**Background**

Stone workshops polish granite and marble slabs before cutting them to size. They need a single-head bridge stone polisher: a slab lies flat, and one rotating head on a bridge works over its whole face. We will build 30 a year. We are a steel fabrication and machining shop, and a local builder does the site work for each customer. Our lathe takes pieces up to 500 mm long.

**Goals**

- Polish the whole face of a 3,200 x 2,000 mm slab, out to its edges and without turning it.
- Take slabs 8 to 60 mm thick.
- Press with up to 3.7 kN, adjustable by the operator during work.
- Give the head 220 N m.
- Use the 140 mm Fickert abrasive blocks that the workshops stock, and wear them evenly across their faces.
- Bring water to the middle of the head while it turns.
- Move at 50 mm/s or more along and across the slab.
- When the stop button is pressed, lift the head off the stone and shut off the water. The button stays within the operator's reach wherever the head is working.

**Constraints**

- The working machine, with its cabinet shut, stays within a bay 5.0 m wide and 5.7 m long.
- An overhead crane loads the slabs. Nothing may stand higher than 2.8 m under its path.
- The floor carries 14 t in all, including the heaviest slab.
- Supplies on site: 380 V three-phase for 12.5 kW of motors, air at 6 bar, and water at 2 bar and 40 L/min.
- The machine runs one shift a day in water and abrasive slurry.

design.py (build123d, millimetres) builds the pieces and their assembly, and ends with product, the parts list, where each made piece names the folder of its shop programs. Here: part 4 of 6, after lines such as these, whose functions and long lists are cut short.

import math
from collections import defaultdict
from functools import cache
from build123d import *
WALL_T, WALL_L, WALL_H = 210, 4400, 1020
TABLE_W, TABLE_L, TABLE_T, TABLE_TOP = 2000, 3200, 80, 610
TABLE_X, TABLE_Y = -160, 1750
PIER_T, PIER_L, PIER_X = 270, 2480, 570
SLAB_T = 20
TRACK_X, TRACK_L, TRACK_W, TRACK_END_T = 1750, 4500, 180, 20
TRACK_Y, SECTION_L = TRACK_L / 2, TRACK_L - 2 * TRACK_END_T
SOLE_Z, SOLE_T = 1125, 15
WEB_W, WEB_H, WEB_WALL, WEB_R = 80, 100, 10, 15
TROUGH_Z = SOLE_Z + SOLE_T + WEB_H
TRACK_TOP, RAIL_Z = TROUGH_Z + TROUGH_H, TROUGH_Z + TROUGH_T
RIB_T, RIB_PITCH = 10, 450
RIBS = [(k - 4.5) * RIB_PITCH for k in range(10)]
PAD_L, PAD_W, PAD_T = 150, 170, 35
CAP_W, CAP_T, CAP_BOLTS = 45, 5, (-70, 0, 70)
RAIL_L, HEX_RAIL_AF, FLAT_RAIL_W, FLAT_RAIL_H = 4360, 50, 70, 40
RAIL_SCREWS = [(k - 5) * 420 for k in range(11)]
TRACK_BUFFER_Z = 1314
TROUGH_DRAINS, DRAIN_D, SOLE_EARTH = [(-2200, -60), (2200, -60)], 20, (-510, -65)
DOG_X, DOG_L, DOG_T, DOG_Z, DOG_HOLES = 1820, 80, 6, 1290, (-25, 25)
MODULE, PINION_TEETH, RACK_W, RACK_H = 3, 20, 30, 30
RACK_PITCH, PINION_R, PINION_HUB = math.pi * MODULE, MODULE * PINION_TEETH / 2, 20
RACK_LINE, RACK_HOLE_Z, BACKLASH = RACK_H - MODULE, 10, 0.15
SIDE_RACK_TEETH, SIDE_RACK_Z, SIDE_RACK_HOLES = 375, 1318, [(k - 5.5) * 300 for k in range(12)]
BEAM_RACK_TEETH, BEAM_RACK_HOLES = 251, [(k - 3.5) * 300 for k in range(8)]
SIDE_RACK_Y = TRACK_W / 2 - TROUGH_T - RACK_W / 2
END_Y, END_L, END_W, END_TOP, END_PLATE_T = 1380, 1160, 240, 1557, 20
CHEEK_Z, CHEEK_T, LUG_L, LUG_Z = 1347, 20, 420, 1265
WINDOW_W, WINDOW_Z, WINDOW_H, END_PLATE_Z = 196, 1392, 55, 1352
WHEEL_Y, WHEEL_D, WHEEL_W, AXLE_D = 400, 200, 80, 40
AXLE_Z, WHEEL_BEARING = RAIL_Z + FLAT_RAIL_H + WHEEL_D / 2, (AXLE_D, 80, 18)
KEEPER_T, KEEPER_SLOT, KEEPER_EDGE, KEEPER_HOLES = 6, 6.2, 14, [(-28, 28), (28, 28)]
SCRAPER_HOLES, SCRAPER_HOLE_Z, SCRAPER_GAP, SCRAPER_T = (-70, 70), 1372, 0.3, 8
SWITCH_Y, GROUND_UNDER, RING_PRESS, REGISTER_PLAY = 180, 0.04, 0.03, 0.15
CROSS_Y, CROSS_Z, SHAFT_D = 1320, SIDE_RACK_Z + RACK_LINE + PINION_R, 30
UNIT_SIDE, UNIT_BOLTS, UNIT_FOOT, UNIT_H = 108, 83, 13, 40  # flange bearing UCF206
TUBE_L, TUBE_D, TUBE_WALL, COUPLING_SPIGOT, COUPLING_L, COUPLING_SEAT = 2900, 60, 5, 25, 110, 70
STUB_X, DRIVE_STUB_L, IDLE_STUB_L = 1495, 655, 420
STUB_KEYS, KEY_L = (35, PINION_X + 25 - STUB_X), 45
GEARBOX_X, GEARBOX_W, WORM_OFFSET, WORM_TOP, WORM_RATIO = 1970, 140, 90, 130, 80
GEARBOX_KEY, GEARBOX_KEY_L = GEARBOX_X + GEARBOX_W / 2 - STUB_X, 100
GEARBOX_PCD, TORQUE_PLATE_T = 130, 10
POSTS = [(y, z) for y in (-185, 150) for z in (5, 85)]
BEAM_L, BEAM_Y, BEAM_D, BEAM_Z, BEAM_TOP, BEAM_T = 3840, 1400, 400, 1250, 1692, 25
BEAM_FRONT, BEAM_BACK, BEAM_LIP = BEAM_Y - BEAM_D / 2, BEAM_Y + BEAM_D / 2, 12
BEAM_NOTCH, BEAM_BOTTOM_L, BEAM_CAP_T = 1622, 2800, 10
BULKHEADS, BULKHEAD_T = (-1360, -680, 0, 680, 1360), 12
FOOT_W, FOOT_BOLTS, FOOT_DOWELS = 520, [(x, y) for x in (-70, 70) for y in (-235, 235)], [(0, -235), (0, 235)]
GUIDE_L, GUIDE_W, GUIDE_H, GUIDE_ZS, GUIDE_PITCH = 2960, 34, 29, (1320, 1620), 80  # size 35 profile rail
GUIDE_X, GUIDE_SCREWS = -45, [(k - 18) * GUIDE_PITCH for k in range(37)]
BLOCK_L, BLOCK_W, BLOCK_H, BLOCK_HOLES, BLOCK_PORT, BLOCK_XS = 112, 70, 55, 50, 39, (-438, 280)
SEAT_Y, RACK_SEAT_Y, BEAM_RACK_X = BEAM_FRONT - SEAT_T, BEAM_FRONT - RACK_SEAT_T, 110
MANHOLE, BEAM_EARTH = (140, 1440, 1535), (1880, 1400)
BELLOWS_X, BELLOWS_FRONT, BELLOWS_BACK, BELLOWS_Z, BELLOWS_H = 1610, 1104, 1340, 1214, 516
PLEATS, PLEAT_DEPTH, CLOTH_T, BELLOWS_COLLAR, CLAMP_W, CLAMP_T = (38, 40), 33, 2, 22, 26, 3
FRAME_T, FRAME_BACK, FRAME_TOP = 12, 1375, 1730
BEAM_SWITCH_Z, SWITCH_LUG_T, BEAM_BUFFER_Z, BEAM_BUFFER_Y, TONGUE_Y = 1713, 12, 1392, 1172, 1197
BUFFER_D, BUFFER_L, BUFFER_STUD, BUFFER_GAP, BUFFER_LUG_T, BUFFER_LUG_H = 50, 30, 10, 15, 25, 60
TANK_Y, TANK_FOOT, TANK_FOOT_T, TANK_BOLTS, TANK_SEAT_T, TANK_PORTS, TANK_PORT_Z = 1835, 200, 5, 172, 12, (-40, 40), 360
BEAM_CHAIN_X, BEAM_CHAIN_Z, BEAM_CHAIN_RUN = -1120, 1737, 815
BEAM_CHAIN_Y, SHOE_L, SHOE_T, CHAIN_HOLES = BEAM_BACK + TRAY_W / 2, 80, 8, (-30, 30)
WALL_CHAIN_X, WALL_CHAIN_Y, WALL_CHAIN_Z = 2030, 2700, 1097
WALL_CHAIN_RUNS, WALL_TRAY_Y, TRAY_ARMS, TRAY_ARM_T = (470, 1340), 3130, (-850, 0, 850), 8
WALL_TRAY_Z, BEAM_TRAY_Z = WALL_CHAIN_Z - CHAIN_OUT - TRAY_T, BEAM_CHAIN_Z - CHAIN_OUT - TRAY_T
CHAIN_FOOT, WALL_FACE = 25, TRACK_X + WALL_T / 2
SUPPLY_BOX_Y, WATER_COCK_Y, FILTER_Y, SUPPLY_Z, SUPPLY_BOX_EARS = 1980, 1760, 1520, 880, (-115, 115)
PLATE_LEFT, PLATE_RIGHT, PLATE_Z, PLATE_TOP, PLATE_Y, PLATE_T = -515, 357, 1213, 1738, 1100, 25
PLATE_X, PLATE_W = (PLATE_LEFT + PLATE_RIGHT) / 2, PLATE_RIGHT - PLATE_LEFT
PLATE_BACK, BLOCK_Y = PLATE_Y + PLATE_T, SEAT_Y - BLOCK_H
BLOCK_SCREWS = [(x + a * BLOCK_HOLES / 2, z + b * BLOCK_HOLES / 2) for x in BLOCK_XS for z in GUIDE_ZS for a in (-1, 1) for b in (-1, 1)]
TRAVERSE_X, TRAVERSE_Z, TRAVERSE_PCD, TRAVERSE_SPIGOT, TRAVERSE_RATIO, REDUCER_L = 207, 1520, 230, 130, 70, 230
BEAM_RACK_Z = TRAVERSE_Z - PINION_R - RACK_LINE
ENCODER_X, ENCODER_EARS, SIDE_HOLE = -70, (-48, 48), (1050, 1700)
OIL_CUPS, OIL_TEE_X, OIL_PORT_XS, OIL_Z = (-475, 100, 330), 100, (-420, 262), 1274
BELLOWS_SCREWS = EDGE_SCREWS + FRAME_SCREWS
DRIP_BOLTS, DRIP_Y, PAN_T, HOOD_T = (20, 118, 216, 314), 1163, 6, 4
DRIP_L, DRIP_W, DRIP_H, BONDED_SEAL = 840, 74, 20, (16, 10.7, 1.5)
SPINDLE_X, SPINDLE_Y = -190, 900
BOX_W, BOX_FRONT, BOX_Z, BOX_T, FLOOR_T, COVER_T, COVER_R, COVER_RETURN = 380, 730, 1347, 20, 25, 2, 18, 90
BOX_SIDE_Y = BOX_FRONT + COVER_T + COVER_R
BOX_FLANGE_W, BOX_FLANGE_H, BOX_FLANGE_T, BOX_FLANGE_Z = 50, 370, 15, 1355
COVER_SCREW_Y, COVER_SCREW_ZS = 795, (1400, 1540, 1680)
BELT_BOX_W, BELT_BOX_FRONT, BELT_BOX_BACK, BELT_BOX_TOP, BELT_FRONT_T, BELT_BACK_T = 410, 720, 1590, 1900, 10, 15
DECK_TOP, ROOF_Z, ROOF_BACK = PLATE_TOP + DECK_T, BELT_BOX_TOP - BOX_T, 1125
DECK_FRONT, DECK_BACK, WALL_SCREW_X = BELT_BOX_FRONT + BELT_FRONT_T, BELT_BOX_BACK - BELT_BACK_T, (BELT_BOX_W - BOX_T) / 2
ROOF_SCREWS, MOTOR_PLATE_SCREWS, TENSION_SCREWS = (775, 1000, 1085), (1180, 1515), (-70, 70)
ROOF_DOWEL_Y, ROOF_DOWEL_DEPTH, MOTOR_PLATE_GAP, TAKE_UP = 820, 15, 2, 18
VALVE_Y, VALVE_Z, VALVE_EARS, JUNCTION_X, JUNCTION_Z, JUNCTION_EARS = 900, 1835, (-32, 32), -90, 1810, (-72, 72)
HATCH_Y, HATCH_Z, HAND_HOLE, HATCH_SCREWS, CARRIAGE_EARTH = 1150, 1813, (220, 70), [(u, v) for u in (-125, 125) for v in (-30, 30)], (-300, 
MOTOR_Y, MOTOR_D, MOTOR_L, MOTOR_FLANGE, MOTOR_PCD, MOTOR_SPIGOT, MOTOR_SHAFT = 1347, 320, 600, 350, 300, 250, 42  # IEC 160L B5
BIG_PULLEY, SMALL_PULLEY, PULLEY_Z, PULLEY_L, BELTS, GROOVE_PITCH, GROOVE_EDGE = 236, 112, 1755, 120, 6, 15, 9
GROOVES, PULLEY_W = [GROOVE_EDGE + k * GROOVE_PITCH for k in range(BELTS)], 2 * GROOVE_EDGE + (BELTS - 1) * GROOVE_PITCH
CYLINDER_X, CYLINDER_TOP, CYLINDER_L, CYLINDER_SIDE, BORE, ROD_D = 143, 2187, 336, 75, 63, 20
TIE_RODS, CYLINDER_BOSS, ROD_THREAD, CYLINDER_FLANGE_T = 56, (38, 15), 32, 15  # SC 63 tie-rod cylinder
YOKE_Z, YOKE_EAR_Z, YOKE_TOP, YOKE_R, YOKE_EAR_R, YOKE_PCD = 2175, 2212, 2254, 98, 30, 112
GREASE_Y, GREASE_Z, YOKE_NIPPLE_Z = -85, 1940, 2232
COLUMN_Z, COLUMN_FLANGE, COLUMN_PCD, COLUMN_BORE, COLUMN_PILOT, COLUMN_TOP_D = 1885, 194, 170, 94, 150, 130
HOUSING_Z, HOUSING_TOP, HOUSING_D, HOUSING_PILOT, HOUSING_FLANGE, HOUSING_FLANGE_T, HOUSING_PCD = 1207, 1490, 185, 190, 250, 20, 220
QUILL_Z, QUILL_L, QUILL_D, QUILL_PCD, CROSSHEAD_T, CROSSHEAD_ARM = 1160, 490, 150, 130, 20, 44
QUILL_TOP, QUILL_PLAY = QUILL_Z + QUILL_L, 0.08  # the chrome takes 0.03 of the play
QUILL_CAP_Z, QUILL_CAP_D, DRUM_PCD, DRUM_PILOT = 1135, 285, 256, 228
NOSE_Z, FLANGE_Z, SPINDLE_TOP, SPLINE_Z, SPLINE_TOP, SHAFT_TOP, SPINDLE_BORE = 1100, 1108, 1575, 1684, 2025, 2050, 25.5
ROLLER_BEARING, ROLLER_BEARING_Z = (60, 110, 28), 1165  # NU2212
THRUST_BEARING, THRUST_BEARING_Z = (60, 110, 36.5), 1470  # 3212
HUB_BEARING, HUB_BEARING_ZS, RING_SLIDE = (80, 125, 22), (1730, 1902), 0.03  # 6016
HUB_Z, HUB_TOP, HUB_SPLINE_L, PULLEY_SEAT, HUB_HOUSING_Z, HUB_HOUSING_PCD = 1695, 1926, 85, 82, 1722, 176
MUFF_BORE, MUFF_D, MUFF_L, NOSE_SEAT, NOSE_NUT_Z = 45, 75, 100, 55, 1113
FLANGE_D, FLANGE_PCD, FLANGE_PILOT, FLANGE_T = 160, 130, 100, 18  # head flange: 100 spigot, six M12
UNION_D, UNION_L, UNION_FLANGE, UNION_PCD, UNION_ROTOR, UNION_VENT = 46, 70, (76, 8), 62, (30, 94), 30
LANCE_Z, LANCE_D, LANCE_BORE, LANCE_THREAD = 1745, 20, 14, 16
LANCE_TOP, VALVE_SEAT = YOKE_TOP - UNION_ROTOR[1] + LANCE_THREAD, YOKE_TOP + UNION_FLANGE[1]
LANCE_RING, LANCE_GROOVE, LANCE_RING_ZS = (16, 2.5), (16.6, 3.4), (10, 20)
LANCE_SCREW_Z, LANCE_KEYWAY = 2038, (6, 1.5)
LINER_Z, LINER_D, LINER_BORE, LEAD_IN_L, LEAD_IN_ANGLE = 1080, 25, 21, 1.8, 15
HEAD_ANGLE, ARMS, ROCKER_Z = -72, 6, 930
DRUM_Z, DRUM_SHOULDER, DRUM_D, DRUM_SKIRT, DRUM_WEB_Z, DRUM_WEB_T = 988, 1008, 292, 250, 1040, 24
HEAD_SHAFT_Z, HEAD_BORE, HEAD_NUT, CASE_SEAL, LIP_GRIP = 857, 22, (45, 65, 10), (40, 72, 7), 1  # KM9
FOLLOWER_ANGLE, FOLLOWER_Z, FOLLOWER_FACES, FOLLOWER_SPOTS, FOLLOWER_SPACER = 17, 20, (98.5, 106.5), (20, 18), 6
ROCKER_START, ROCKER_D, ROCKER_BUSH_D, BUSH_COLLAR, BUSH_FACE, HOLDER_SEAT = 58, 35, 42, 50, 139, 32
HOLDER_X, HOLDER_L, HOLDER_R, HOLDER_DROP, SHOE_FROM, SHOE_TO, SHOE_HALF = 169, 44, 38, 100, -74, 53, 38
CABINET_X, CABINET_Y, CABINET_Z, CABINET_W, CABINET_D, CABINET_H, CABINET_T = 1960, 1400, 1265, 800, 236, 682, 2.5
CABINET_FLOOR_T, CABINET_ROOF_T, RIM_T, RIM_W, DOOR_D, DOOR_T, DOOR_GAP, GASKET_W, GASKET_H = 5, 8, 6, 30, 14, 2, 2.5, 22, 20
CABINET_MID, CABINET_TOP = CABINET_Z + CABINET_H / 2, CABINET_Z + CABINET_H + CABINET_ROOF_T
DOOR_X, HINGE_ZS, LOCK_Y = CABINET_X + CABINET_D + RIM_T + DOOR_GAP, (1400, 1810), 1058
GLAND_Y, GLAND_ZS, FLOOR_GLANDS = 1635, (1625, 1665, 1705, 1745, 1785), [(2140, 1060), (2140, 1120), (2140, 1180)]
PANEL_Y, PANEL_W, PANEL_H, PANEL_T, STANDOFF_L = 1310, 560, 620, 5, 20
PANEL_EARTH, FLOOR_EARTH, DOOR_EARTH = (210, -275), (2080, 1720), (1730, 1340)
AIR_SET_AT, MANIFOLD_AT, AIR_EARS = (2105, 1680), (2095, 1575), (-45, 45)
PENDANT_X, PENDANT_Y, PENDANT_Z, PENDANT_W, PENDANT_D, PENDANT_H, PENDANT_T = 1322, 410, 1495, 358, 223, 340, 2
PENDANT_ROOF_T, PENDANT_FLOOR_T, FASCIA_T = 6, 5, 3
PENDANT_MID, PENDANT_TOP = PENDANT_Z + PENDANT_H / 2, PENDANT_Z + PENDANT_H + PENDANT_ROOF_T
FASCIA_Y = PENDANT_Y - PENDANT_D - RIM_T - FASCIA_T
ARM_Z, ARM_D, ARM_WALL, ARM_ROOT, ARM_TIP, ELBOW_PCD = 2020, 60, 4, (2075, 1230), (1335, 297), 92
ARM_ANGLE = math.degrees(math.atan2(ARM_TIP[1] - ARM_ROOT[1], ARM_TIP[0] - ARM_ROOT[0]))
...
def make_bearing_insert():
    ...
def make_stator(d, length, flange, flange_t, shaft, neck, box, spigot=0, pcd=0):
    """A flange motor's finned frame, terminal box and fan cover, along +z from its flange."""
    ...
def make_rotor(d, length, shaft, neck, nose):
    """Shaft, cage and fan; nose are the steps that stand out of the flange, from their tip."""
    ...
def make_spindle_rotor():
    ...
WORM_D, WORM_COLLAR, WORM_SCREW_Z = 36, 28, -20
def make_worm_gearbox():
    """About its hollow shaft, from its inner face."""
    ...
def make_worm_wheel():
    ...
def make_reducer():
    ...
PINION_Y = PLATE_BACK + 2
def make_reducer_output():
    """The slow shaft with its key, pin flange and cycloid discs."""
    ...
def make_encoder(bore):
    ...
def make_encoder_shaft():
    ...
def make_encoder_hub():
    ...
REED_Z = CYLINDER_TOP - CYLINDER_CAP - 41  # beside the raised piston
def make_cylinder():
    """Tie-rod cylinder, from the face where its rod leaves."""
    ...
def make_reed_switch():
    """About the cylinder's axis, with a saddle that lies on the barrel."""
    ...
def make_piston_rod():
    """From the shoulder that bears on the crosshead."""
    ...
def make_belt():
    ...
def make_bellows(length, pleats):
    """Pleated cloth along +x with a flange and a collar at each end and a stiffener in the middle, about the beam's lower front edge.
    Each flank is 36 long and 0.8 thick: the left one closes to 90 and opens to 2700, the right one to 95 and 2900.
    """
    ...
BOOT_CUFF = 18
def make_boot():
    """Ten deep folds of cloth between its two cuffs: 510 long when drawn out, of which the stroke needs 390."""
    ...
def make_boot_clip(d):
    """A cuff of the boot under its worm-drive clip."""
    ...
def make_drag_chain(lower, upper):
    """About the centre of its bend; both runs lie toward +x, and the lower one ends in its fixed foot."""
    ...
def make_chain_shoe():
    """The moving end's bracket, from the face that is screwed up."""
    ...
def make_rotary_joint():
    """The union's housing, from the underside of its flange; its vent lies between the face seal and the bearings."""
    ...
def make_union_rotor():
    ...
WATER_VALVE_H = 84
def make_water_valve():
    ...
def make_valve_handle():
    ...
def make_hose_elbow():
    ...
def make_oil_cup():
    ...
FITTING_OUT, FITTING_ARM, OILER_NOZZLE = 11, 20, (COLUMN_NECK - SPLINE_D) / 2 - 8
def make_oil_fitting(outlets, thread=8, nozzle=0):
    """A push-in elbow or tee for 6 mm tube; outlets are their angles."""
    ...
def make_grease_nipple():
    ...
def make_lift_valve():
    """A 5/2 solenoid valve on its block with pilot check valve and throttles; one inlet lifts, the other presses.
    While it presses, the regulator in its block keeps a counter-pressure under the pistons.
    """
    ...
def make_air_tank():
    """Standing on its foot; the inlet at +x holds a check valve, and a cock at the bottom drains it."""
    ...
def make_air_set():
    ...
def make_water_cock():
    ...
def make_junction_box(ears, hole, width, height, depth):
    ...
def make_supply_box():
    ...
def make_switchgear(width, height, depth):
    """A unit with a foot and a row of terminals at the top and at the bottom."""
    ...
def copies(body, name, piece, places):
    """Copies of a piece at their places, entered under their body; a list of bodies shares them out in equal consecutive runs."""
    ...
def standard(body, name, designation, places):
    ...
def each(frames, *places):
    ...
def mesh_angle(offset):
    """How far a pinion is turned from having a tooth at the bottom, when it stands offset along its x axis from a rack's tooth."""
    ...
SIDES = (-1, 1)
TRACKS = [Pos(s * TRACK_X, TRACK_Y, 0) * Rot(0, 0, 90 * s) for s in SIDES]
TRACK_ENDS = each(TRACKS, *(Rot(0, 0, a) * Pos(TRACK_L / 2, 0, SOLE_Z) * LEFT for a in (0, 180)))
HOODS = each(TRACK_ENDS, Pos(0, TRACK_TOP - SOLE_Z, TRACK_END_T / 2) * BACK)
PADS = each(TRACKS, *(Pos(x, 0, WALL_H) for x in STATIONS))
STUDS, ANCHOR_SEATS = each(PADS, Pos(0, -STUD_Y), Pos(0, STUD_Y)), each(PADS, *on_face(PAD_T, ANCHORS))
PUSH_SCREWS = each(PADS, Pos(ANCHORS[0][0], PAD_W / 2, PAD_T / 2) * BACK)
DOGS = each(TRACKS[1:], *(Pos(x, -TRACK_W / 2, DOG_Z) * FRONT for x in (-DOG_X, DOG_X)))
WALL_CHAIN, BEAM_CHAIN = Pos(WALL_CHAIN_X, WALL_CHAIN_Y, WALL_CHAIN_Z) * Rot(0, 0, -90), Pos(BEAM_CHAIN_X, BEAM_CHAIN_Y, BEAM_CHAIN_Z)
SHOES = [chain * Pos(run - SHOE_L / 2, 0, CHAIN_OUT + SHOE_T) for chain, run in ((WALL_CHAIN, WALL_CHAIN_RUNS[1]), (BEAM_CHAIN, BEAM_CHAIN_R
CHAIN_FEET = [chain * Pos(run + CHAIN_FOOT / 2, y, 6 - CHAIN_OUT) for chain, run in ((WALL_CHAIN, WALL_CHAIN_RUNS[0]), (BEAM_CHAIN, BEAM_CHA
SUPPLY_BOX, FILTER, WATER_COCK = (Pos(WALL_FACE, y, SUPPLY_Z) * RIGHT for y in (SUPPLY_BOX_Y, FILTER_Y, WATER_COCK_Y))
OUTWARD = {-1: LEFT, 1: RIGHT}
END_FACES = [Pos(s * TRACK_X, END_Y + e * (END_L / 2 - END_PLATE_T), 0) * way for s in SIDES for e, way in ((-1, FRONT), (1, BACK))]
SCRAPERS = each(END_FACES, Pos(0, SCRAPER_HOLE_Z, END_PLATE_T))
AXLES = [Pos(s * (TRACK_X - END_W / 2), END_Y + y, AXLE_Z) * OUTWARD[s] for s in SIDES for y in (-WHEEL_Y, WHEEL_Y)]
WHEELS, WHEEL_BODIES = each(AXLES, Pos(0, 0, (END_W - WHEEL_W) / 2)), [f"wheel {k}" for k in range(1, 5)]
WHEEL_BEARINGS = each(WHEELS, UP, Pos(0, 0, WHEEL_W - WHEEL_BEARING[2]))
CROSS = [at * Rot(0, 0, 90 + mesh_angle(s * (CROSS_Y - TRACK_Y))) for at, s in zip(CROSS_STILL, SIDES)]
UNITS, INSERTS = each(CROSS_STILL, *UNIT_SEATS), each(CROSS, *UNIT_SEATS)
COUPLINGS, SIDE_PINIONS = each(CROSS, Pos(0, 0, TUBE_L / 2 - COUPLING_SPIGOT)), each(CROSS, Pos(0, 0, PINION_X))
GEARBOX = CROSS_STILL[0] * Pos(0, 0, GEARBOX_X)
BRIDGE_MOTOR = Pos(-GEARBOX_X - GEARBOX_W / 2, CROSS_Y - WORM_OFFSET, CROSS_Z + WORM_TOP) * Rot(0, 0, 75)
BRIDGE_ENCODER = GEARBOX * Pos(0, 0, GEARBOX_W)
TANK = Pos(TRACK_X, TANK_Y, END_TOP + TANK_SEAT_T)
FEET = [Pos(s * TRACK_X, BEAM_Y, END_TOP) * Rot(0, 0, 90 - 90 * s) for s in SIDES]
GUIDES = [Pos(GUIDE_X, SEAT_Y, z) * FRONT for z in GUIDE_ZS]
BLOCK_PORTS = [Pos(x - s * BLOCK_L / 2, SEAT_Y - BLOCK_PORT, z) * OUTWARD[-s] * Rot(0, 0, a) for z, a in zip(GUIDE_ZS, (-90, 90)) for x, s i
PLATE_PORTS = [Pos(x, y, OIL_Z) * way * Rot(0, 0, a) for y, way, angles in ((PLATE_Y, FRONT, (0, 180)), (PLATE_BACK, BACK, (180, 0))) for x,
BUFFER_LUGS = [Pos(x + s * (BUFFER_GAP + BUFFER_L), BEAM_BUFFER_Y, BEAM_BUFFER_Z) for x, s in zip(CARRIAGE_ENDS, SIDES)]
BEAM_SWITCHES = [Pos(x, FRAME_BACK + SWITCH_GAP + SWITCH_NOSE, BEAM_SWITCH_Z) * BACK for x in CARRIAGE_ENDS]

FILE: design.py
BELLOWS_ENDS = [(-BELLOWS_X, 1), (BELLOWS_X, -1), (PLATE_LEFT, -1), (PLATE_RIGHT, 1)]
BELLOWS_FIXINGS = [Pos(x + s * (CLOTH_T + CLAMP_T), y, z) * OUTWARD[s] for x, s in BELLOWS_ENDS for y, z in BELLOWS_SCREWS]

TRAVERSE = Pos(TRAVERSE_X, PLATE_Y, TRAVERSE_Z) * FRONT
TRAVERSE_TURN, ENCODER_TURN = (90 + mesh_angle(BEAM_RACK_X - x) for x in (TRAVERSE_X, ENCODER_X))
TRAVERSE_PINION = Pos(TRAVERSE_X, PINION_Y, TRAVERSE_Z) * BACK * Rot(0, 0, TRAVERSE_TURN)
TRAVERSE_ENCODER = Pos(ENCODER_X, PLATE_Y, TRAVERSE_Z) * FRONT * Rot(0, 0, 90)
ENCODER_PINION = Pos(ENCODER_X, PLATE_Y + 38, TRAVERSE_Z) * BACK * Rot(0, 0, ENCODER_TURN)
LIFT_VALVE = Pos(SPINDLE_X + BELT_BOX_W / 2, VALVE_Y, VALVE_Z) * RIGHT
JUNCTION = Pos(JUNCTION_X, BELT_BOX_BACK, JUNCTION_Z) * BACK
HATCH = Pos(SPINDLE_X - BELT_BOX_W / 2, HATCH_Y, HATCH_Z) * LEFT
AXIS, MOTOR = Pos(SPINDLE_X, SPINDLE_Y, 0), Pos(SPINDLE_X, MOTOR_Y, BELT_BOX_TOP)
MOTOR_PULLEY = Pos(SPINDLE_X, MOTOR_Y, PULLEY_Z)
ARM_ANGLES = [HEAD_ANGLE + 360 * k / ARMS for k in range(ARMS)]
ROCKERS, ROCKER_BODIES = [AXIS * Pos(0, 0, ROCKER_Z) * Rot(0, 0, a) for a in ARM_ANGLES], [f"rocker {k}" for k in range(1, ARMS + 1)]
HOLDERS, ROCKER_SHAFTS = each(ROCKERS, Pos(HOLDER_X, 0, 0)), each(ROCKERS, Pos(ROCKER_START, 0, 0) * RIGHT)
PLANET_BODIES, ROLLER_BODIES, FOLLOWERS = ["planet 1", "planet 2"], ["roller 1", "roller 2"], each(ROCKERS[::3], FOLLOWER_AXIS)
FOLLOWER_R = FOLLOWER_FACES[1] + FOLLOWER_SPACER

CABINET, PENDANT = Pos(CABINET_X, CABINET_Y, CABINET_Z) * Rot(0, 0, -90), Pos(PENDANT_X, PENDANT_Y, PENDANT_Z) * Rot(0, 0, 180)
PANEL, FASCIA = Pos(CABINET_X + STANDOFF_L, PANEL_Y, CABINET_MID) * RIGHT, Pos(PENDANT_X, FASCIA_Y + FASCIA_T, PENDANT_MID) * FRONT
LOCK = Pos(DOOR_X + DOOR_D, LOCK_Y, DOOR_MID) * RIGHT
ELBOWS = [Pos(*ARM_ROOT, CABINET_TOP) * Rot(0, 0, ARM_ANGLE), Pos(*ARM_TIP, PENDANT_TOP) * Rot(0, 0, ARM_ANGLE + 180)]
GLANDS = [(Pos(CABINET_X, GLAND_Y, z) * LEFT, CABINET_T) for z in GLAND_ZS] + [(Pos(x, y, CABINET_Z - CABINET_FLOOR_T) * DOWN, CABINET_FLOOR_T) for x, y in FLOOR_GLANDS]
GLANDS.append((Pos(PENDANT_GLAND[0], PENDANT_Y, PENDANT_GLAND[1]) * BACK, PENDANT_T))
OPERATORS = each([FASCIA], *on_face(FASCIA_T, BUTTONS))
AIR_UNITS = [Pos(x, CABINET_Y - CABINET_W / 2, z) * FRONT for x, z in (AIR_SET_AT, MANIFOLD_AT)]
EARTHS = {
    "panel": PANEL * Pos(*PANEL_EARTH, PANEL_T), "cabinet": Pos(*FLOOR_EARTH, CABINET_Z), "beam": Pos(*BEAM_EARTH, BEAM_TOP),
    "carriage": Pos(CARRIAGE_EARTH[0], BELT_BOX_BACK, CARRIAGE_EARTH[1]) * BACK, "side beam": TRACKS[1] * Pos(*SOLE_EARTH, SOLE_Z + SOLE_T),
    "door": Pos(DOOR_X + DOOR_D - DOOR_T, *DOOR_EARTH) * LEFT,
}


def on_axis(z, *places):
    """Places about the spindle's axis that don't turn."""
    return each([AXIS * Pos(0, 0, z)], *(places or [UP]))


def turning(z, *places):
    """Places that turn with the spindle."""
    return each([AXIS * Pos(0, 0, z) * Rot(0, 0, HEAD_ANGLE)], *(places or [UP]))


def around(diameter, count, start=0):
    """Places on a bolt circle, each with its x axis pointing outward."""
    return [Rot(0, 0, start + 360 * k / count) * Pos(diameter / 2, 0, 0) for k in range(count)]

def set_screw(bore, length, z):
    return Pos(-bore / 2 - length, 0, z) * LEFT


def gear_in(index):
    _, _, width, height, depth, place, _ = SWITCHGEAR[index]
    return copies("bridge", SWITCHGEAR[index][0], make_switchgear(width, height, depth), [PANEL * Pos(*place, PANEL_T)])


if __name__ == "__main__":
    assembly = Compound(children=[
        *copies("bridge", "Pleated bellows left", make_bellows(PLATE_LEFT + BELLOWS_X, PLEATS[0]), [Pos(-BELLOWS_X, BEAM_FRONT, BEAM_Z)]),  # Pleated bellows left
        *copies("bridge", "Pleated bellows right", make_bellows(BELLOWS_X - PLATE_RIGHT, PLEATS[1]), [Pos(PLATE_RIGHT, BEAM_FRONT, BEAM_Z)]),  # Pleated bellows right
        *copies("frame", "Cable drag chain long", make_drag_chain(*WALL_CHAIN_RUNS), [WALL_CHAIN]),  # Cable drag chain long
        *copies("bridge", "Cable drag chain short", make_drag_chain(BEAM_CHAIN_RUN, BEAM_CHAIN_RUN), [BEAM_CHAIN]),  # Cable drag chain short
        *copies("frame", "Left wall", make_wall([]), TRACKS[:1]),  # Left wall
        *copies("frame", "Right wall", make_wall(SERVICE_ANCHORS), TRACKS[1:]),  # Right wall
        *copies("frame", "Pier", make_block(PIER_T, PIER_L, TABLE_TOP - TABLE_T), [Pos(TABLE_X + s * PIER_X, TABLE_Y, 0) for s in SIDES]),  # Pier
        *copies("frame", "Table top", make_block(TABLE_W, TABLE_L, TABLE_T), [Pos(TABLE_X, TABLE_Y, TABLE_TOP - TABLE_T)]),  # Table top
        *copies("frame", "Slab", make_block(TABLE_W, TABLE_L, SLAB_T), [Pos(TABLE_X, TABLE_Y, TABLE_TOP)]),  # Slab
        *copies("frame", "Levelling pad", make_levelling_pad(), PADS),  # Levelling pad
        *standard("frame", "Anchor washer", "ISO7089 M20", ANCHOR_SEATS),  # Anchor washer
        *standard("frame", "Anchor bolt", "ISO4017 M20x120", each(ANCHOR_SEATS, Pos(0, 0, WASHER[20][2]))),  # Anchor bolt
        *standard("frame", "Push screw", "ISO4017 M16x50", each(PUSH_SCREWS, Pos(0, 0, 20))),  # Push screw
        *standard("frame", "Push screw nut", "ISO4032 M16", PUSH_SCREWS),  # Push screw nut
        *standard("frame", "Levelling stud", "ROD M20x140", each(STUDS, Pos(0, 0, 146))),  # Levelling stud
        *standard("frame", "Stud lock nut", "ISO4032 M20", each(STUDS, Pos(0, 0, PAD_T))),  # Stud lock nut
        *standard("frame", "Levelling nut", "ISO4032 M20", each(STUDS, Pos(0, 0, SOLE_Z - WALL_H - HEXAGON[20][2]))),  # Levelling nut
        *standard("frame", "Clamping nut", "ISO4032 M20", each(STUDS, Pos(0, 0, SOLE_Z + SOLE_T - WALL_H))),  # Clamping nut
        *copies("frame", "Sole", make_sole(), each(TRACKS, Pos(0, 0, SOLE_Z))),  # Sole
        *copies("frame", "Web tube", make_web_tube(), each(TRACKS, Pos(0, 0, TROUGH_Z - WEB_H / 2))),  # Web tube
        *copies("frame", "Trough", make_trough(), each(TRACKS, Pos(0, 0, TROUGH_Z))),  # Trough
        *copies("frame", "Rib", make_rib(), each(TRACKS, *(Rot(0, 0, a) * Pos(x - RIB_T / 2, WEB_W / 2, TROUGH_Z - WEB_H / 2) * RIGHT for a in (0, 180) for x in RIBS))),  # Rib
        *copies("frame", "Track end", make_track_end(), TRACK_ENDS),  # Track end
        *copies("frame", "Buffer hood", make_buffer_hood(), HOODS),  # Buffer hood
        *standard("frame", "Hood washer", "ISO7089 M10", each(HOODS, *on_face(CAP_T, [(x, 0) for x in CAP_BOLTS]))),  # Hood washer
        *standard("frame", "Hood screw", "ISO4762 M10x20", each(HOODS, *on_face(CAP_T + WASHER[10][2], [(x, 0) for x in CAP_BOLTS]))),  # Hood screw
        *copies("frame", "Track buffer", make_buffer(), each(TRACK_ENDS, Pos(0, TRACK_BUFFER_Z - SOLE_Z, TRACK_END_T))),  # Track buffer
        *copies("frame", "Hexagon rail", make_hexagon_rail(), each(TRACKS[:1], Pos(0, 0, RAIL_Z))),  # Hexagon rail
        *copies("frame", "Flat rail", make_flat_rail(), each(TRACKS[1:], Pos(0, 0, RAIL_Z))),  # Flat rail
        *standard("frame", "Hexagon rail screw", "ISO10642 M10x60", each(TRACKS[:1], *(Pos(x, 0, RAIL_Z + HEX_RAIL_AF) for x in RAIL_SCREWS))),  # Hexagon rail screw
        *standard("frame", "Flat rail screw", "ISO10642 M10x50", each(TRACKS[1:], *(Pos(x, 0, RAIL_Z + FLAT_RAIL_H) for x in RAIL_SCREWS))),  # Flat rail screw
        *copies("frame", "Side rack", make_side_rack(), each(TRACKS, Pos(0, -SIDE_RACK_Y, SIDE_RACK_Z))),  # Side rack
        *standard("frame", "Side rack screw", "ISO4017 M8x35", each(TRACKS, *(Pos(x, -TRACK_W / 2, SIDE_RACK_Z + RACK_HOLE_Z) * FRONT for x in SIDE_RACK_HOLES))),  # Side rack screw
        *copies("frame", "Switch dog", make_switch_dog(), DOGS),  # Switch dog
        *standard("frame", "Dog screw", "ISO10642 M6x16", each(DOGS, *on_face(DOG_T, [(x, 0) for x in DOG_HOLES]))),  # Dog screw
        *copies("frame", "Tray arm", make_tray_arm(), [Pos(WALL_FACE, WALL_TRAY_Y + y, WALL_TRAY_Z) * Rot(-90, 0, 0) for y in TRAY_ARMS]),  # Tray arm
        *standard("frame", "Tray anchor", "ISO4017 M12x70", [Pos(WALL_FACE + TRAY_ARM_T, TRACK_Y + y, z) * RIGHT for d, y, z in SERVICE_ANCHORS if d == 12]),  # Tray anchor
        *copies("frame", "Wall tray", make_wall_tray(), [Pos(WALL_CHAIN_X, WALL_TRAY_Y, WALL_TRAY_Z) * Rot(0, 0, 90)]),  # Wall tray
        *standard(["frame", "bridge"], "Chain foot screw", "ISO4762 M6x12", CHAIN_FEET),  # Chain foot screw
        *copies("bridge", "Cabinet chain shoe", make_chain_shoe(), SHOES[:1]),  # Cabinet chain shoe
        *copies("carriage", "Carriage chain shoe", make_chain_shoe(), SHOES[1:]),  # Carriage chain shoe
        *standard("bridge", "Cabinet shoe screw", "ISO4762 M6x12", each(SHOES[:1], *on_face(CABINET_FLOOR_T, [(0, y) for y in CHAIN_HOLES]))),  # Cabinet shoe screw
        *standard("carriage", "Carriage shoe screw", "ISO7380 M6x16", each(SHOES[1:], *on_face(SHOE_T, [(0, y) for y in CHAIN_HOLES]))),  # Carriage shoe screw
        *copies("frame", "Supply box", make_supply_box(), [SUPPLY_BOX]),  # Supply box
        *standard("frame", "Supply box anchor", "ISO4017 M8x60", each([SUPPLY_BOX], *on_face(3, [(x, 0) for x in SUPPLY_BOX_EARS]))),  # Supply box anchor
        *copies("frame", "Filter regulator", make_air_set(), [FILTER]),  # Filter regulator
        *copies("frame", "Water cock", make_water_cock(), [WATER_COCK]),  # Water cock
        *standard("frame", "Fitting anchor", "ISO4017 M5x50", each([FILTER, WATER_COCK], *on_face(3, [(x, 0) for x in AIR_EARS]))),  # Fitting anchor
        *copies("bridge", "Inner cheek", make_inner_cheek(), [Pos(s * (TRACK_X - END_W / 2 + CHEEK_T / 2) - CHEEK_T / 2, END_Y, CHEEK_Z) * RIGHT for s in SIDES]),  # Inner cheek
        *copies("bridge", "Drive cheek", make_drive_cheek(), [Pos(-TRACK_X - END_W / 2, END_Y, CHEEK_Z) * RIGHT]),  # Drive cheek
        *copies("bridge", "Cabinet cheek", make_cabinet_cheek(), [Pos(TRACK_X + END_W / 2 - CHEEK_T, END_Y, CHEEK_Z) * RIGHT]),  # Cabinet cheek
        *copies("bridge", "Saddle plate", make_saddle_plate(), [Pos(s * TRACK_X, END_Y, END_TOP - CHEEK_T) for s in SIDES]),  # Saddle plate
        *copies("bridge", "Window plate", make_window_plate(), each(END_FACES, Pos(0, END_PLATE_Z, 0))),  # Window plate
        *copies("bridge", "Hexagon scraper", make_hexagon_scraper(), SCRAPERS[:2]),  # Hexagon scraper
        *copies("bridge", "Flat scraper", make_flat_scraper(), SCRAPERS[2:]),  # Flat scraper
        *standard("bridge", "Scraper washer", "ISO7089 M6", each(SCRAPERS, *on_face(SCRAPER_T, [(x, 0) for x in SCRAPER_HOLES]))),  # Scraper washer
        *standard("bridge", "Scraper screw", "ISO7380 M6x16", each(SCRAPERS, *on_face(SCRAPER_T + WASHER[6][2], [(x, 0) for x in SCRAPER_HOLES]))),  # Scraper screw
        *copies(WHEEL_BODIES[:2], "Grooved wheel", make_grooved_wheel(), WHEELS[:2]),  # Grooved wheel
        *copies(WHEEL_BODIES[2:], "Plain wheel", make_plain_wheel(), WHEELS[2:]),  # Plain wheel
        *copies(WHEEL_BODIES, "Wheel bearing outer", make_outer_ring(*WHEEL_BEARING), WHEEL_BEARINGS),  # Wheel bearing outer
        *copies("bridge", "Wheel bearing inner", make_inner_ring(*WHEEL_BEARING), WHEEL_BEARINGS),  # Wheel bearing inner
        *copies("bridge", "Bearing spacer", make_bearing_spacer(), each(WHEELS, Pos(0, 0, WHEEL_BEARING[2]))),  # Bearing spacer
        *copies("bridge", "Axle spacer", make_axle_spacer(), each(AXLES, Pos(0, 0, CHEEK_T), Pos(0, 0, (END_W + WHEEL_W) / 2))),  # Axle spacer
        *copies("bridge", "Axle", make_axle(), AXLES),  # Axle
        *copies("bridge", "Keeper", make_keeper(), each(AXLES, Pos(0, 0, END_W))),  # Keeper
        *standard("bridge", "Keeper screw", "ISO4017 M8x20", each(AXLES, *on_face(END_W + KEEPER_T, KEEPER_HOLES))),  # Keeper screw
        *copies("bridge", "Bridge limit switch", make_limit_switch(), [Pos(TRACK_X + END_W / 2, END_Y + y, DOG_Z) * RIGHT for y in (-SWITCH_Y, SWITCH_Y)]),  # Bridge limit switch
        *copies("bridge", "Bearing unit", make_bearing_unit(), UNITS),  # Bearing unit
        *copies("cross shaft", "Bearing insert", make_bearing_insert(), INSERTS),  # Bearing insert
        *standard("bridge", "Bearing unit bolt", "ISO4017 M10x30", each(UNITS, *on_face(UNIT_FOOT, square(UNIT_BOLTS)))),  # Bearing unit bolt
        *standard("cross shaft", "Insert set screw", "ISO4026 M6x8", each(INSERTS, set_screw(SHAFT_D - GROUND_UNDER, 8, UNIT_SCREW_Z))),  # Insert set screw
        *copies("cross shaft", "Drive stub", make_drive_stub(), each(CROSS[:1], Pos(0, 0, STUB_X))),  # Drive stub
        *copies("cross shaft", "Idle stub", make_idle_stub(), each(CROSS[1:], Pos(0, 0, STUB_X))),  # Idle stub
        *copies("cross shaft", "Stub key", make_key(SHAFT_D, KEY_L), each(CROSS, *(Pos(0, 0, STUB_X + z) for z in STUB_KEYS))),  # Stub key
        *copies("cross shaft", "Gearbox key", make_key(SHAFT_D, GEARBOX_KEY_L), each(CROSS[:1], Pos(0, 0, STUB_X + GEARBOX_KEY))),  # Gearbox key
        *copies(["cross shaft", "cross shaft", "traverse pinion"], "Pinion", make_pinion(), [*SIDE_PINIONS, TRAVERSE_PINION]),  # Pinion
        *standard("cross shaft", "Pinion set screw", "ISO4026 M8x10", each(SIDE_PINIONS, set_screw(SHAFT_D - GROUND_UNDER, 10, PINION_HUB / 2))),  # Pinion set screw
        *standard("traverse pinion", "Pinion set screw", "ISO4026 M8x10", [TRAVERSE_PINION * set_screw(SHAFT_D, 10, PINION_HUB / 2)]),  # Pinion set screw
        *copies("cross shaft", "Cross tube", make_cross_tube(), [CROSS[1] * Pos(0, 0, -TUBE_L / 2)]),  # Cross tube
        *copies("cross shaft", "Shaft coupling", make_shaft_coupling(), COUPLINGS),  # Shaft coupling
        *standard("cross shaft", "Coupling set screw", "ISO4026 M8x16", each(COUPLINGS, set_screw(SHAFT_D - GROUND_UNDER, 16, COUPLING_SCREW_Z))),  # Coupling set screw
        *copies("bridge", "Worm gearbox", make_worm_gearbox(), [GEARBOX]),  # Worm gearbox
        *copies("cross shaft", "Worm wheel", make_worm_wheel(), each(CROSS[:1], Pos(0, 0, GEARBOX_X))),  # Worm wheel
        *standard("cross shaft", "Worm wheel set screw", "ISO4026 M8x10", each(CROSS[:1], set_screw(SHAFT_D - GROUND_UNDER, 10, GEARBOX_X + WORM_SCREW_Z))),  # Worm wheel set screw
        *copies("bridge", "Bridge motor", make_stator(170, 276, 190, 12, 19, 40, 90), [BRIDGE_MOTOR]),  # Bridge motor
        *copies("bridge rotor", "Bridge rotor", make_rotor(170, 276, 19, 40, [(WORM_D, WORM_TOP + 45), (19, 10)]), [BRIDGE_MOTOR]),  # Bridge rotor
        *copies("bridge", "Torque plate", make_torque_plate(), [Pos(-GEARBOX_X, CROSS_Y, CROSS_Z) * RIGHT]),  # Torque plate
        *standard("bridge", "Gearbox screw", "ISO4017 M10x25", each([GEARBOX], *on_face(-TORQUE_PLATE_T, bolt_circle(GEARBOX_PCD, 4, 45), DOWN))),  # Gearbox screw
        *copies("bridge", "Gearbox post", make_gearbox_post(), [Pos(TORQUE_PLATE_T - GEARBOX_X, CROSS_Y + y, CROSS_Z + z) * RIGHT for y, z in POSTS]),  # Gearbox post
        *standard("bridge", "Post bolt", "ISO4017 M12x120", [Pos(-GEARBOX_X, CROSS_Y + y, CROSS_Z + z) * LEFT for y, z in POSTS]),  # Post bolt
        *copies("bridge", "Bridge encoder", make_encoder(38), [BRIDGE_ENCODER]),  # Bridge encoder
        *copies("cross shaft", "Bridge encoder hub", make_encoder_hub(), [BRIDGE_ENCODER * Pos(0, 0, 1)]),  # Bridge encoder hub
        *standard(["bridge", "carriage"], "Encoder screw", "ISO4762 M6x16", each([BRIDGE_ENCODER, TRAVERSE_ENCODER], *on_face(4, [(x, 0) for x in ENCODER_EARS]))),  # Encoder screw
        *copies("bridge", "Bottom flange", make_bottom_flange(), [Pos(0, BEAM_Y, BEAM_Z)]),  # Bottom flange
        *copies("bridge", "Top flange", make_top_flange(), [Pos(0, BEAM_Y, BEAM_TOP - BEAM_T)]),  # Top flange
        *copies("bridge", "Beam web", make_beam_web(), [Pos(0, y, WEB_Z) * FRONT for y in (BEAM_FRONT + BEAM_T, BEAM_BACK)]),  # Beam web
        *copies("bridge", "Bulkhead", make_bulkhead(), [Pos(x - BULKHEAD_T / 2, BEAM_Y, WEB_Z) * RIGHT for x in BULKHEADS]),  # Bulkhead
        *copies("bridge", "Beam cap", make_beam_cap(), [Pos(s * (BEAM_L / 2 - BEAM_CAP_T), BEAM_Y, (FOOT_TOP + BEAM_TOP - BEAM_T) / 2) * OUTWARD[s] for s in SIDES]),  # Beam cap
        *copies("bridge", "Beam foot", make_beam_foot(), FEET),  # Beam foot
        *standard("bridge", "Foot bolt", "ISO4017 M16x45", each(FEET, *on_face(BEAM_T, FOOT_BOLTS))),  # Foot bolt
        *standard("bridge", "Foot dowel", "ISO2338 12x45", each(FEET, *on_face(-CHEEK_T, FOOT_DOWELS))),  # Foot dowel
        *copies("bridge", "Tank seat", make_tank_seat(), [TANK * Pos(0, 0, -TANK_SEAT_T)]),  # Tank seat
        *copies("bridge", "Air tank", make_air_tank(), [TANK]),  # Air tank
        *standard("bridge", "Tank bolt", "ISO4017 M8x16", each([TANK], *on_face(TANK_FOOT_T, square(TANK_BOLTS)))),  # Tank bolt
        *copies("bridge", "Guide seat", make_guide_seat(), [Pos(GUIDE_X, BEAM_FRONT, z) * FRONT for z in GUIDE_ZS]),  # Guide seat
        *copies("bridge", "Rack seat", make_rack_seat(), [Pos(BEAM_RACK_X, BEAM_FRONT, BEAM_RACK_Z + RACK_HOLE_Z) * FRONT]),  # Rack seat
        *copies("bridge", "Beam frame", make_beam_frame(), [Pos(x, BEAM_FRONT, BEAM_Z) * RIGHT for x in (-BELLOWS_X - FRAME_T, BELLOWS_X)]),  # Beam frame
        *copies("bridge", "Buffer lug", make_buffer_lug(), [at * Pos(min(s, 0) * BUFFER_LUG_T, 0, 0) * RIGHT for at, s in zip(BUFFER_LUGS, SIDES)]),  # Buffer lug
        *copies("bridge", "Beam buffer", make_buffer(), [at * OUTWARD[-s] for at, s in zip(BUFFER_LUGS, SIDES)]),  # Beam buffer
        *copies("bridge", "Switch lug", make_switch_lug(), each(BEAM_SWITCHES, Pos(0, 0, -SWITCH_LUG_T))),  # Switch lug
        *copies("bridge", "Carriage limit switch", make_limit_switch(), BEAM_SWITCHES),  # Carriage limit switch
        *copies("bridge", "Cable clip", make_cable_clip(), on_face(BEAM_TOP, CLIP_SCREWS)),  # Cable clip
        *standard("bridge", "Clip screw", "ISO4762 M6x10", on_face(BEAM_TOP + 1.5, CLIP_SCREWS)),  # Clip screw
        *copies("bridge", "Beam tray", make_beam_tray(), [Pos(0, BEAM_CHAIN_Y, BEAM_TRAY_Z)]),  # Beam tray
        *copies("bridge", "Guide rail", make_guide_rail(), GUIDES),  # Guide rail
        *standard("bridge", "Guide screw", "ISO4762 M8x30", each(GUIDES, *(Pos(x, 0, GUIDE_H - 12) for x in GUIDE_SCREWS))),  # Guide screw
        *copies("bridge", "Beam rack", make_beam_rack(), [Pos(BEAM_RACK_X, RACK_SEAT_Y - RACK_W / 2, BEAM_RACK_Z)]),  # Beam rack
        *standard("bridge", "Beam rack screw", "ISO4762 M8x45", [Pos(BEAM_RACK_X + x, RACK_SEAT_Y - RACK_W, BEAM_RACK_Z + RACK_HOLE_Z) * FRONT for x in BEAM_RACK_HOLES]),  # Beam rack screw
        *copies(["bridge", "carriage"], "Bellows clamp", make_bellows_clamp(), [Pos(x + s * CLOTH_T + min(s, 0) * CLAMP_T, BEAM_FRONT, BEAM_Z) * RIGHT for x, s in BELLOWS_ENDS]),  # Bellows clamp
        *standard(["bridge", "carriage"], "Bellows screw", "ISO4017 M5x16", BELLOWS_FIXINGS),  # Bellows screw
        *copies("carriage", "Guide block", make_guide_block(), each(GUIDES, *(Pos(x - GUIDE_X, 0, 0) * Rot(0, 0, a) for x, a in zip(BLOCK_XS, (0, 180))))),  # Guide block
        *copies("carriage", "Block elbow", make_oil_fitting([0], thread=6), BLOCK_PORTS),  # Block elbow
        *standard("carriage", "Block screw", "ISO4762 M8x20", [Pos(x, PLATE_Y + BLOCK_SINK[1], z) * FRONT for x, z in BLOCK_SCREWS]),  # Block screw
        *copies("carriage", "Carriage plate", make_carriage_plate(), [Pos(PLATE_X, PLATE_BACK, PLATE_Z) * FRONT]),  # Carriage plate
        *copies("carriage", "Carriage frame", make_carriage_frame(), [Pos(x, BEAM_FRONT, BEAM_Z) * RIGHT for x in (PLATE_LEFT, PLATE_RIGHT - FRAME_T)]),  # Carriage frame
        *copies("carriage", "Carriage hood", make_carriage_hood(), [Pos(PLATE_X, PLATE_BACK, FRAME_TOP)]),  # Carriage hood
        *copies("carriage", "Carriage pan", make_carriage_pan(), [Pos(PLATE_X, PLATE_BACK, PLATE_Z)]),  # Carriage pan
        *copies("carriage", "Drip tray", make_drip_tray(), [Pos(PLATE_X, DRIP_Y, PLATE_Z + PAN_T) * RIGHT]),  # Drip tray
        *copies("carriage", "Drip tray end", make_drip_tray_end(), [Pos(PLATE_X + s * DRIP_L / 2, DRIP_Y, PLATE_Z + PAN_T) * OUTWARD[s] for s in SIDES]),  # Drip tray end
        *copies("carriage", "Drip tray seal", ring(*BONDED_SEAL, edge=0), [Pos(x, DRIP_Y, PLATE_Z + PAN_T + COVER_T) for x in DRIP_BOLTS]),  # Drip tray seal
        *standard("carriage", "Drip tray bolt", "ISO4017 M10x40", [Pos(x, DRIP_Y, PLATE_Z + PAN_T + COVER_T + BONDED_SEAL[2]) for x in DRIP_BOLTS]),  # Drip tray bolt
        *standard("carriage", "Drip tray nut", "ISO4032 M10", [Pos(x, DRIP_Y, PLATE_Z) * DOWN for x in DRIP_BOLTS]),  # Drip tray nut
        *copies("carriage", "Box side", make_box_side(), [Pos(SPINDLE_X + x, BOX_SIDE_Y, BOX_Z) * RIGHT for x in (-BOX_W / 2, BOX_W / 2 - BOX_T)]),  # Box side
        *copies("carriage", "Box flange", make_box_flange(), [Pos(SPINDLE_X + s * BOX_W / 2, y, BOX_FLANGE_Z) * way for s, y, way in ((-1, PLATE_Y - BOX_FLANGE_T, BACK), (1, PLATE_Y, FRONT))]),  # Box flange
        *copies("carriage", "Box floor", make_box_floor(), on_axis(BOX_Z)),  # Box floor
        *copies("carriage", "Deck", make_deck(), on_axis(PLATE_TOP)),  # Deck
        *copies("carriage", "Belt box side", make_belt_box_side(), [Pos(SPINDLE_X - BELT_BOX_W / 2, DECK_FRONT, DECK_TOP) * RIGHT]),  # Belt box side
        *copies("carriage", "Valve side", make_valve_side(), [Pos(SPINDLE_X + BELT_BOX_W / 2 - BOX_T, DECK_FRONT, DECK_TOP) * RIGHT]),  # Valve side
        *copies("carriage", "Belt hatch", make_belt_hatch(), [HATCH]),  # Belt hatch
        *standard("carriage", "Hatch screw", "ISO7380 M6x12", each([HATCH], *on_face(COVER_T, HATCH_SCREWS))),  # Hatch screw
        *copies("carriage", "Side grommet", make_grommet(20, 5.2, BOX_T), [Pos(SPINDLE_X + BOX_W / 2, *SIDE_HOLE) * RIGHT]),  # Side grommet
        *copies("carriage", "Hood grommet", make_grommet(10, 5.2, HOOD_T), on_face(FRAME_TOP + HOOD_T, OIL_HOLES)),  # Hood grommet
        *copies("carriage", "Belt box front", make_belt_box_front(), [Pos(SPINDLE_X, DECK_FRONT, (PLATE_TOP + BELT_BOX_TOP) / 2) * FRONT]),  # Belt box front
        *copies("carriage", "Belt box back", make_belt_box_back(), [Pos(SPINDLE_X, BELT_BOX_BACK, PLATE_TOP) * FRONT]),  # Belt box back
        *copies("carriage", "Chain bracket", make_chain_bracket(), SHOES[1:]),  # Chain bracket
        *copies("carriage", "Belt box roof", make_belt_box_roof(), on_axis(ROOF_Z)),  # Belt box roof
        *standard("carriage", "Roof dowel", "ISO2338 10x35", on_axis(ROOF_Z - ROOF_DOWEL_DEPTH, *on_face(0, ROOF_DOWELS))),  # Roof dowel
        *standard("carriage", "Roof screw", "ISO4017 M8x35", [Pos(SPINDLE_X + s * WALL_SCREW_X, y, BELT_BOX_TOP) for s in SIDES for y in ROOF_SCREWS]),  # Roof screw
        *copies("carriage", "Motor plate", make_motor_plate(), [MOTOR * Pos(0, 0, -BOX_T)]),  # Motor plate
        *standard("carriage", "Motor plate washer", "ISO7089 M8", each([MOTOR], *on_face(0, MOTOR_SCREWS))),  # Motor plate washer
        *standard("carriage", "Motor plate screw", "ISO4017 M8x35", each([MOTOR], *on_face(WASHER[8][2], MOTOR_SCREWS))),  # Motor plate screw
        *standard("carriage", "Tension screw", "ISO4017 M10x50", [Pos(SPINDLE_X + x, BELT_BOX_BACK, ROOF_Z + BOX_T / 2) * BACK for x in TENSION_SCREWS]),  # Tension screw
        *copies("carriage", "Front cover", make_front_cover(), [Pos(SPINDLE_X, BOX_FRONT, BOX_Z)]),  # Front cover
        *standard("carriage", "Cover screw", "ISO7380 M6x12", [Pos(SPINDLE_X + s * (BOX_W / 2 + COVER_T), COVER_SCREW_Y, z) * OUTWARD[s] for s in SIDES for z in COVER_SCREW_ZS]),  # Cover screw
        *copies("carriage", "Traverse reducer", make_reducer(), [TRAVERSE]),  # Traverse reducer
        *copies("traverse pinion", "Traverse output", make_reducer_output(), [TRAVERSE * Rot(0, 0, 180 - TRAVERSE_TURN)]),  # Traverse output
        *copies("carriage", "Traverse motor", make_stator(140, 325, 185, 12, 19, 40, 84), [TRAVERSE * Pos(0, 0, REDUCER_L) * Rot(0, 0, -12)]),  # Traverse motor
        *copies("traverse rotor", "Traverse rotor", make_rotor(140, 325, 19, 40, [(24, 104), (19, 5)]), [TRAVERSE * Pos(0, 0, REDUCER_L)]),  # Traverse rotor
        *standard("carriage", "Reducer bolt", "ISO4017 M12x40", each([TRAVERSE * Pos(0, 0, 18)], *around(TRAVERSE_PCD, 4))),  # Reducer bolt
        *copies("carriage", "Traverse encoder", make_encoder(20), [TRAVERSE_ENCODER]),  # Traverse encoder
        *copies("encoder pinion", "Traverse encoder shaft", make_encoder_shaft(), [TRAVERSE_ENCODER]),  # Traverse encoder shaft
        *copies("encoder pinion", "Encoder pinion", make_encoder_pinion(), [ENCODER_PINION]),  # Encoder pinion
        *standard("encoder pinion", "Encoder set screw", "ISO4026 M6x12", [ENCODER_PINION * set_screw(12, 12, 7.5)]),  # Encoder set screw
        *copies("carriage", "Oil cup", make_oil_cup(), [Pos(x, PLATE_Y + PLATE_T / 2, PLATE_TOP) * Rot(0, 0, a) for x, a in zip(OIL_CUPS, (-60, 180, 60))]),  # Oil cup
        *copies("carriage", "Oil elbow", make_oil_fitting([0]), PLATE_PORTS),  # Oil elbow
        *copies("carriage", "Spline oiler", make_oil_fitting([0], nozzle=OILER_NOZZLE), on_axis(GREASE_Z, Pos(0, -COLUMN_NECK / 2, 0) * FRONT * Rot(0, 0, 90))),  # Spline oiler
        *copies("carriage", "Oil tee", make_oil_fitting([0, 90, 180]), [Pos(OIL_TEE_X, PLATE_Y, OIL_Z) * FRONT]),  # Oil tee

        *copies("carriage", "Grease nipple", make_grease_nipple(), on_axis(YOKE_EAR_Z, YOKE_NIPPLE) + on_axis(HOUSING_Z, NIPPLE_SEAT)),  # Grease nipple
        *standard("carriage", "Yoke plug", "ISO4017 M10x12", on_axis(YOKE_TOP, Pos(0, GREASE_Y))),  # Yoke plug
        *copies("carriage", "Lift valve", make_lift_valve(), [LIFT_VALVE]),  # Lift valve
        *standard("carriage", "Valve screw", "ISO4762 M5x16", each([LIFT_VALVE], *on_face(3, [(x, 0) for x in VALVE_EARS]))),  # Valve screw
        *copies("carriage", "Junction box", make_junction_box(JUNCTION_EARS, 5.5, 124, 80, 60), [JUNCTION]),  # Junction box
        *standard("carriage", "Junction screw", "ISO4762 M5x12", each([JUNCTION], *on_face(3, [(x, 0) for x in JUNCTION_EARS]))),  # Junction screw
        *copies("carriage", "Quill housing", make_quill_housing(), on_axis(HOUSING_Z)),  # Quill housing
        *standard("carriage", "Housing bolt", "ISO4017 M12x40", on_axis(HOUSING_SEAT, *on_face(0, bolt_circle(HOUSING_PCD, 6, 30)))),  # Housing bolt
        *copies("carriage", "Quill wiper", make_lip_seal(QUILL_D, QUILL_D + 14, 9), on_axis(HOUSING_Z)),  # Quill wiper
        *copies("carriage", "Boot", make_boot(), on_axis(QUILL_Z + BOOT_CUFF)),  # Boot
        *copies("carriage", "Upper boot clip", make_boot_clip(HOUSING_D), on_axis(BOX_Z - BOOT_CUFF)),  # Upper boot clip
        *copies("quill", "Lower boot clip", make_boot_clip(QUILL_D), on_axis(QUILL_Z)),  # Lower boot clip
        *copies("carriage", "Hub housing", make_hub_housing(), on_axis(HUB_HOUSING_Z)),  # Hub housing
        *standard("carriage", "Hub housing bolt", "ISO4017 M8x30", on_axis(HUB_HOUSING_Z, *on_face(0, bolt_circle(HUB_HOUSING_PCD, 4, 45), DOWN))),  # Hub housing bolt
        *copies("carriage", "Hub bearing outer", make_outer_ring(*HUB_BEARING), [at for z in HUB_BEARING_ZS for at in on_axis(z)]),  # Hub bearing outer
        *copies("hub", "Hub bearing inner", make_inner_ring(*HUB_BEARING), [at for z in HUB_BEARING_ZS for at in on_axis(z)]),  # Hub bearing inner
        *copies("hub", "Spline hub", make_spline_hub(), turning(HUB_Z)),  # Spline hub
        *copies("hub", "Pulley key", make_key(PULLEY_SEAT, PULLEY_KEY[1]), turning(HUB_Z + PULLEY_KEY[0])),  # Pulley key
        *copies("hub", "Spindle pulley", make_spindle_pulley(), turning(PULLEY_Z)),  # Spindle pulley
        *standard(["hub", "spindle rotor"], "Pulley set screw", "ISO4026 M10x20", [*turning(PULLEY_Z, set_screw(PULLEY_SEAT - 0.03, 20, PULLEY_SCREW_Z)), MOTOR_PULLEY * set_screw(MOTOR_SHAFT, 20, PULLEY_SCREW_Z)]),  # Pulley set screw
        *copies("spindle rotor", "Motor pulley", make_motor_pulley(), [MOTOR_PULLEY]),  # Motor pulley
        *copies("carriage", "Belt", make_belt(), on_axis(PULLEY_Z, *(Pos(0, 0, z) for z in GROOVES))),  # Belt
        *copies("carriage", "Spindle motor", make_stator(MOTOR_D, MOTOR_L, MOTOR_FLANGE, 20, 45, 85, 160, MOTOR_SPIGOT, MOTOR_PCD), [MOTOR]),  # Spindle motor
        *copies("spindle rotor", "Spindle rotor", make_spindle_rotor(), [MOTOR]),  # Spindle rotor
        *standard("carriage", "Motor bolt", "ISO4017 M16x40", each([MOTOR * Pos(0, 0, 20)], *around(MOTOR_PCD, 4, 45))),  # Motor bolt
        *copies("carriage", "Column", make_column(), on_axis(COLUMN_Z)),  # Column
        *standard("carriage", "Column bolt", "ISO4017 M10x35", on_axis(BELT_BOX_TOP + COLUMN_FLANGE_T, *on_face(0, bolt_circle(COLUMN_PCD, 6)))),  # Column bolt
        *copies("carriage", "Yoke", make_yoke(), on_axis(YOKE_EAR_Z)),  # Yoke
        *standard("carriage", "Yoke screw", "ISO4762 M8x90", on_axis(YOKE_TOP, *on_face(0, bolt_circle(YOKE_PCD, 4, 45)))),  # Yoke screw
        *copies("carriage", "Cylinder flange", make_cylinder_flange(), on_axis(CYLINDER_TOP, *on_face(0, RODS))),  # Cylinder flange
        *standard("carriage", "Cylinder screw", "ISO4762 M8x25", each(on_axis(CYLINDER_TOP, *on_face(0, RODS)), *on_face(CYLINDER_FLANGE_T, square(TIE_RODS)))),  # Cylinder screw
        *copies("carriage", "Cylinder hanger", make_cylinder_hanger(), on_axis(CYLINDER_TOP + CYLINDER_FLANGE_T, *on_face(0, RODS))),  # Cylinder hanger
        *standard("carriage", "Cylinder bolt", "ISO4017 M12x65", on_axis(YOKE_TOP, *on_face(0, RODS))),  # Cylinder bolt
        *copies("carriage", "Lift cylinder", make_cylinder(), on_axis(CYLINDER_TOP - CYLINDER_L, *on_face(0, RODS))),  # Lift cylinder
        *copies("quill", "Piston rod", make_piston_rod(), on_axis(QUILL_TOP + CROSSHEAD_T, *on_face(0, RODS))),  # Piston rod
        *standard("quill", "Rod nut", "ISO4035 M16x1.5", on_axis(QUILL_TOP, *on_face(0, RODS, DOWN))),  # Rod nut
        *copies("carriage", "Head-up switch", make_reed_switch(), on_axis(REED_Z, Pos(CYLINDER_X, 0, 0))),  # Head-up switch
        *copies("carriage", "Rotary water joint", make_rotary_joint(), on_axis(YOKE_TOP)),  # Rotary water joint
        *copies("lance", "Union rotor", make_union_rotor(), turning(YOKE_TOP)),  # Union rotor
        *standard("carriage", "Union screw", "ISO4762 M6x16", on_axis(VALVE_SEAT, *on_face(0, bolt_circle(UNION_PCD, 4, 45)))),  # Union screw
        *copies("lance", "Water lance", make_water_lance(), turning(LANCE_Z)),  # Water lance
        *copies("lance", "Lance O-ring", make_o_ring(*LANCE_RING), turning(LANCE_Z, *(Pos(0, 0, z) for z in LANCE_RING_ZS))),  # Lance O-ring
        *copies("carriage", "Water valve", make_water_valve(), on_axis(VALVE_SEAT)),  # Water valve
        *copies("carriage", "Valve handle", make_valve_handle(), on_axis(VALVE_SEAT, Pos(-35, -29, 46) * FRONT)),  # Valve handle
        *copies("carriage", "Hose elbow", make_hose_elbow(), on_axis(VALVE_SEAT + WATER_VALVE_H)),  # Hose elbow
        *copies("quill", "Quill", make_quill(), on_axis(QUILL_Z)),  # Quill
        *copies("quill", "Quill spacer", make_quill_spacer(), on_axis(THRUST_BEARING_Z + THRUST_BEARING[2])),  # Quill spacer
        *copies("quill", "Crosshead", make_crosshead(), on_axis(QUILL_TOP)),  # Crosshead
        *standard("quill", "Crosshead bolt", "ISO4017 M10x35", on_axis(QUILL_TOP + CROSSHEAD_T, *on_face(0, bolt_circle(QUILL_PCD, 6, 30)))),  # Crosshead bolt
        *copies("quill", "Quill cap", make_quill_cap(), on_axis(QUILL_CAP_Z - CAP_PILOT_T)),  # Quill cap
        *standard("quill", "Quill cap screw", "ISO4762 M10x35", on_axis(QUILL_CAP_Z - CAP_PILOT_T + CAP_SINK[1], *on_face(0, bolt_circle(QUILL_PCD, 6, 30), DOWN))),  # Quill cap screw
        *copies("quill", "Nose seal", make_lip_seal(*NOSE_SEAL), on_axis(QUILL_CAP_Z - CAP_PILOT_T)),  # Nose seal
        *copies("quill", "Roller bearing outer", make_outer_ring(*ROLLER_BEARING), on_axis(ROLLER_BEARING_Z)),  # Roller bearing outer
        *copies("spindle", "Roller bearing inner", make_inner_ring(*ROLLER_BEARING), on_axis(ROLLER_BEARING_Z)),  # Roller bearing inner
        *copies("quill", "Thrust bearing outer", make_outer_ring(*THRUST_BEARING), on_axis(THRUST_BEARING_Z)),  # Thrust bearing outer
        *copies("spindle", "Thrust bearing inner", make_inner_ring(*THRUST_BEARING), on_axis(THRUST_BEARING_Z)),  # Thrust bearing inner
        *copies("spindle", "Spindle", make_spindle(), turning(NOSE_Z)),  # Spindle
        *copies("spindle", "Bearing nut", make_round_nut(60, 80, 11), turning(THRUST_BEARING_Z + THRUST_BEARING[2])),  # Bearing nut
        *copies("spindle", "Nose key", make_key(NOSE_SEAT, NOSE_KEY[1]), turning(NOSE_Z + NOSE_KEY[0])),  # Nose key
        *copies("spindle", "Nose flange", make_nose_flange(), turning(FLANGE_Z)),  # Nose flange
        *copies("spindle", "Nose nut", make_round_nut(50, 70, 11), turning(NOSE_NUT_Z, DOWN)),  # Nose nut
        *copies("spindle", "Muff key", make_key(MUFF_BORE, MUFF_KEY[1]), turning(SPINDLE_TOP, *(Pos(0, 0, s * MUFF_KEY[0]) for s in SIDES))),  # Muff key
        *copies("spindle", "Muff", make_muff(), turning(SPINDLE_TOP - MUFF_L / 2)),  # Muff
        *copies("spindle", "Muff set screw", make_dog_screw(10, 20, 6.9), turning(SPINDLE_TOP - MUFF_L / 2, *(set_screw(MUFF_BORE - 2 * DIMPLE[1], 20, z) for z in MUFF_SCREWS))),  # Muff set screw
        *copies("spindle", "Spline shaft", make_spline_shaft(), turning(SPINDLE_TOP)),  # Spline shaft
        *copies("spindle", "V-ring", make_v_ring(), turning(QUILL_TOP + CROSSHEAD_T)),  # V-ring
        *copies("spindle", "Water liner", make_water_liner(), turning(LINER_Z)),  # Water liner
        *copies("spindle", "Water O-ring", make_o_ring(*O_RING), turning(NOSE_Z - O_RING_SEAT[1] / 2)),  # Water O-ring
        *copies("spindle", "Lance screw", make_dog_screw(8, 16, 5.5), turning(LANCE_SCREW_Z, set_screw(LANCE_D - 2 * LANCE_KEYWAY[1] + 0.4, 16, 0))),  # Lance screw
        *copies("spindle", "Head shaft", make_head_shaft(), turning(HEAD_SHAFT_Z)),  # Head shaft
        *standard("spindle", "Head flange bolt", "ISO4017 M12x35", turning(FLANGE_Z - FLANGE_T, *on_face(0, bolt_circle(FLANGE_PCD, 6), DOWN))),  # Head flange bolt
        *copies("quill", "Head drum", make_head_drum(), on_axis(DRUM_Z)),  # Head drum
        *copies("quill", "Seal track", make_seal_track(), on_axis(DRUM_Z)),  # Seal track
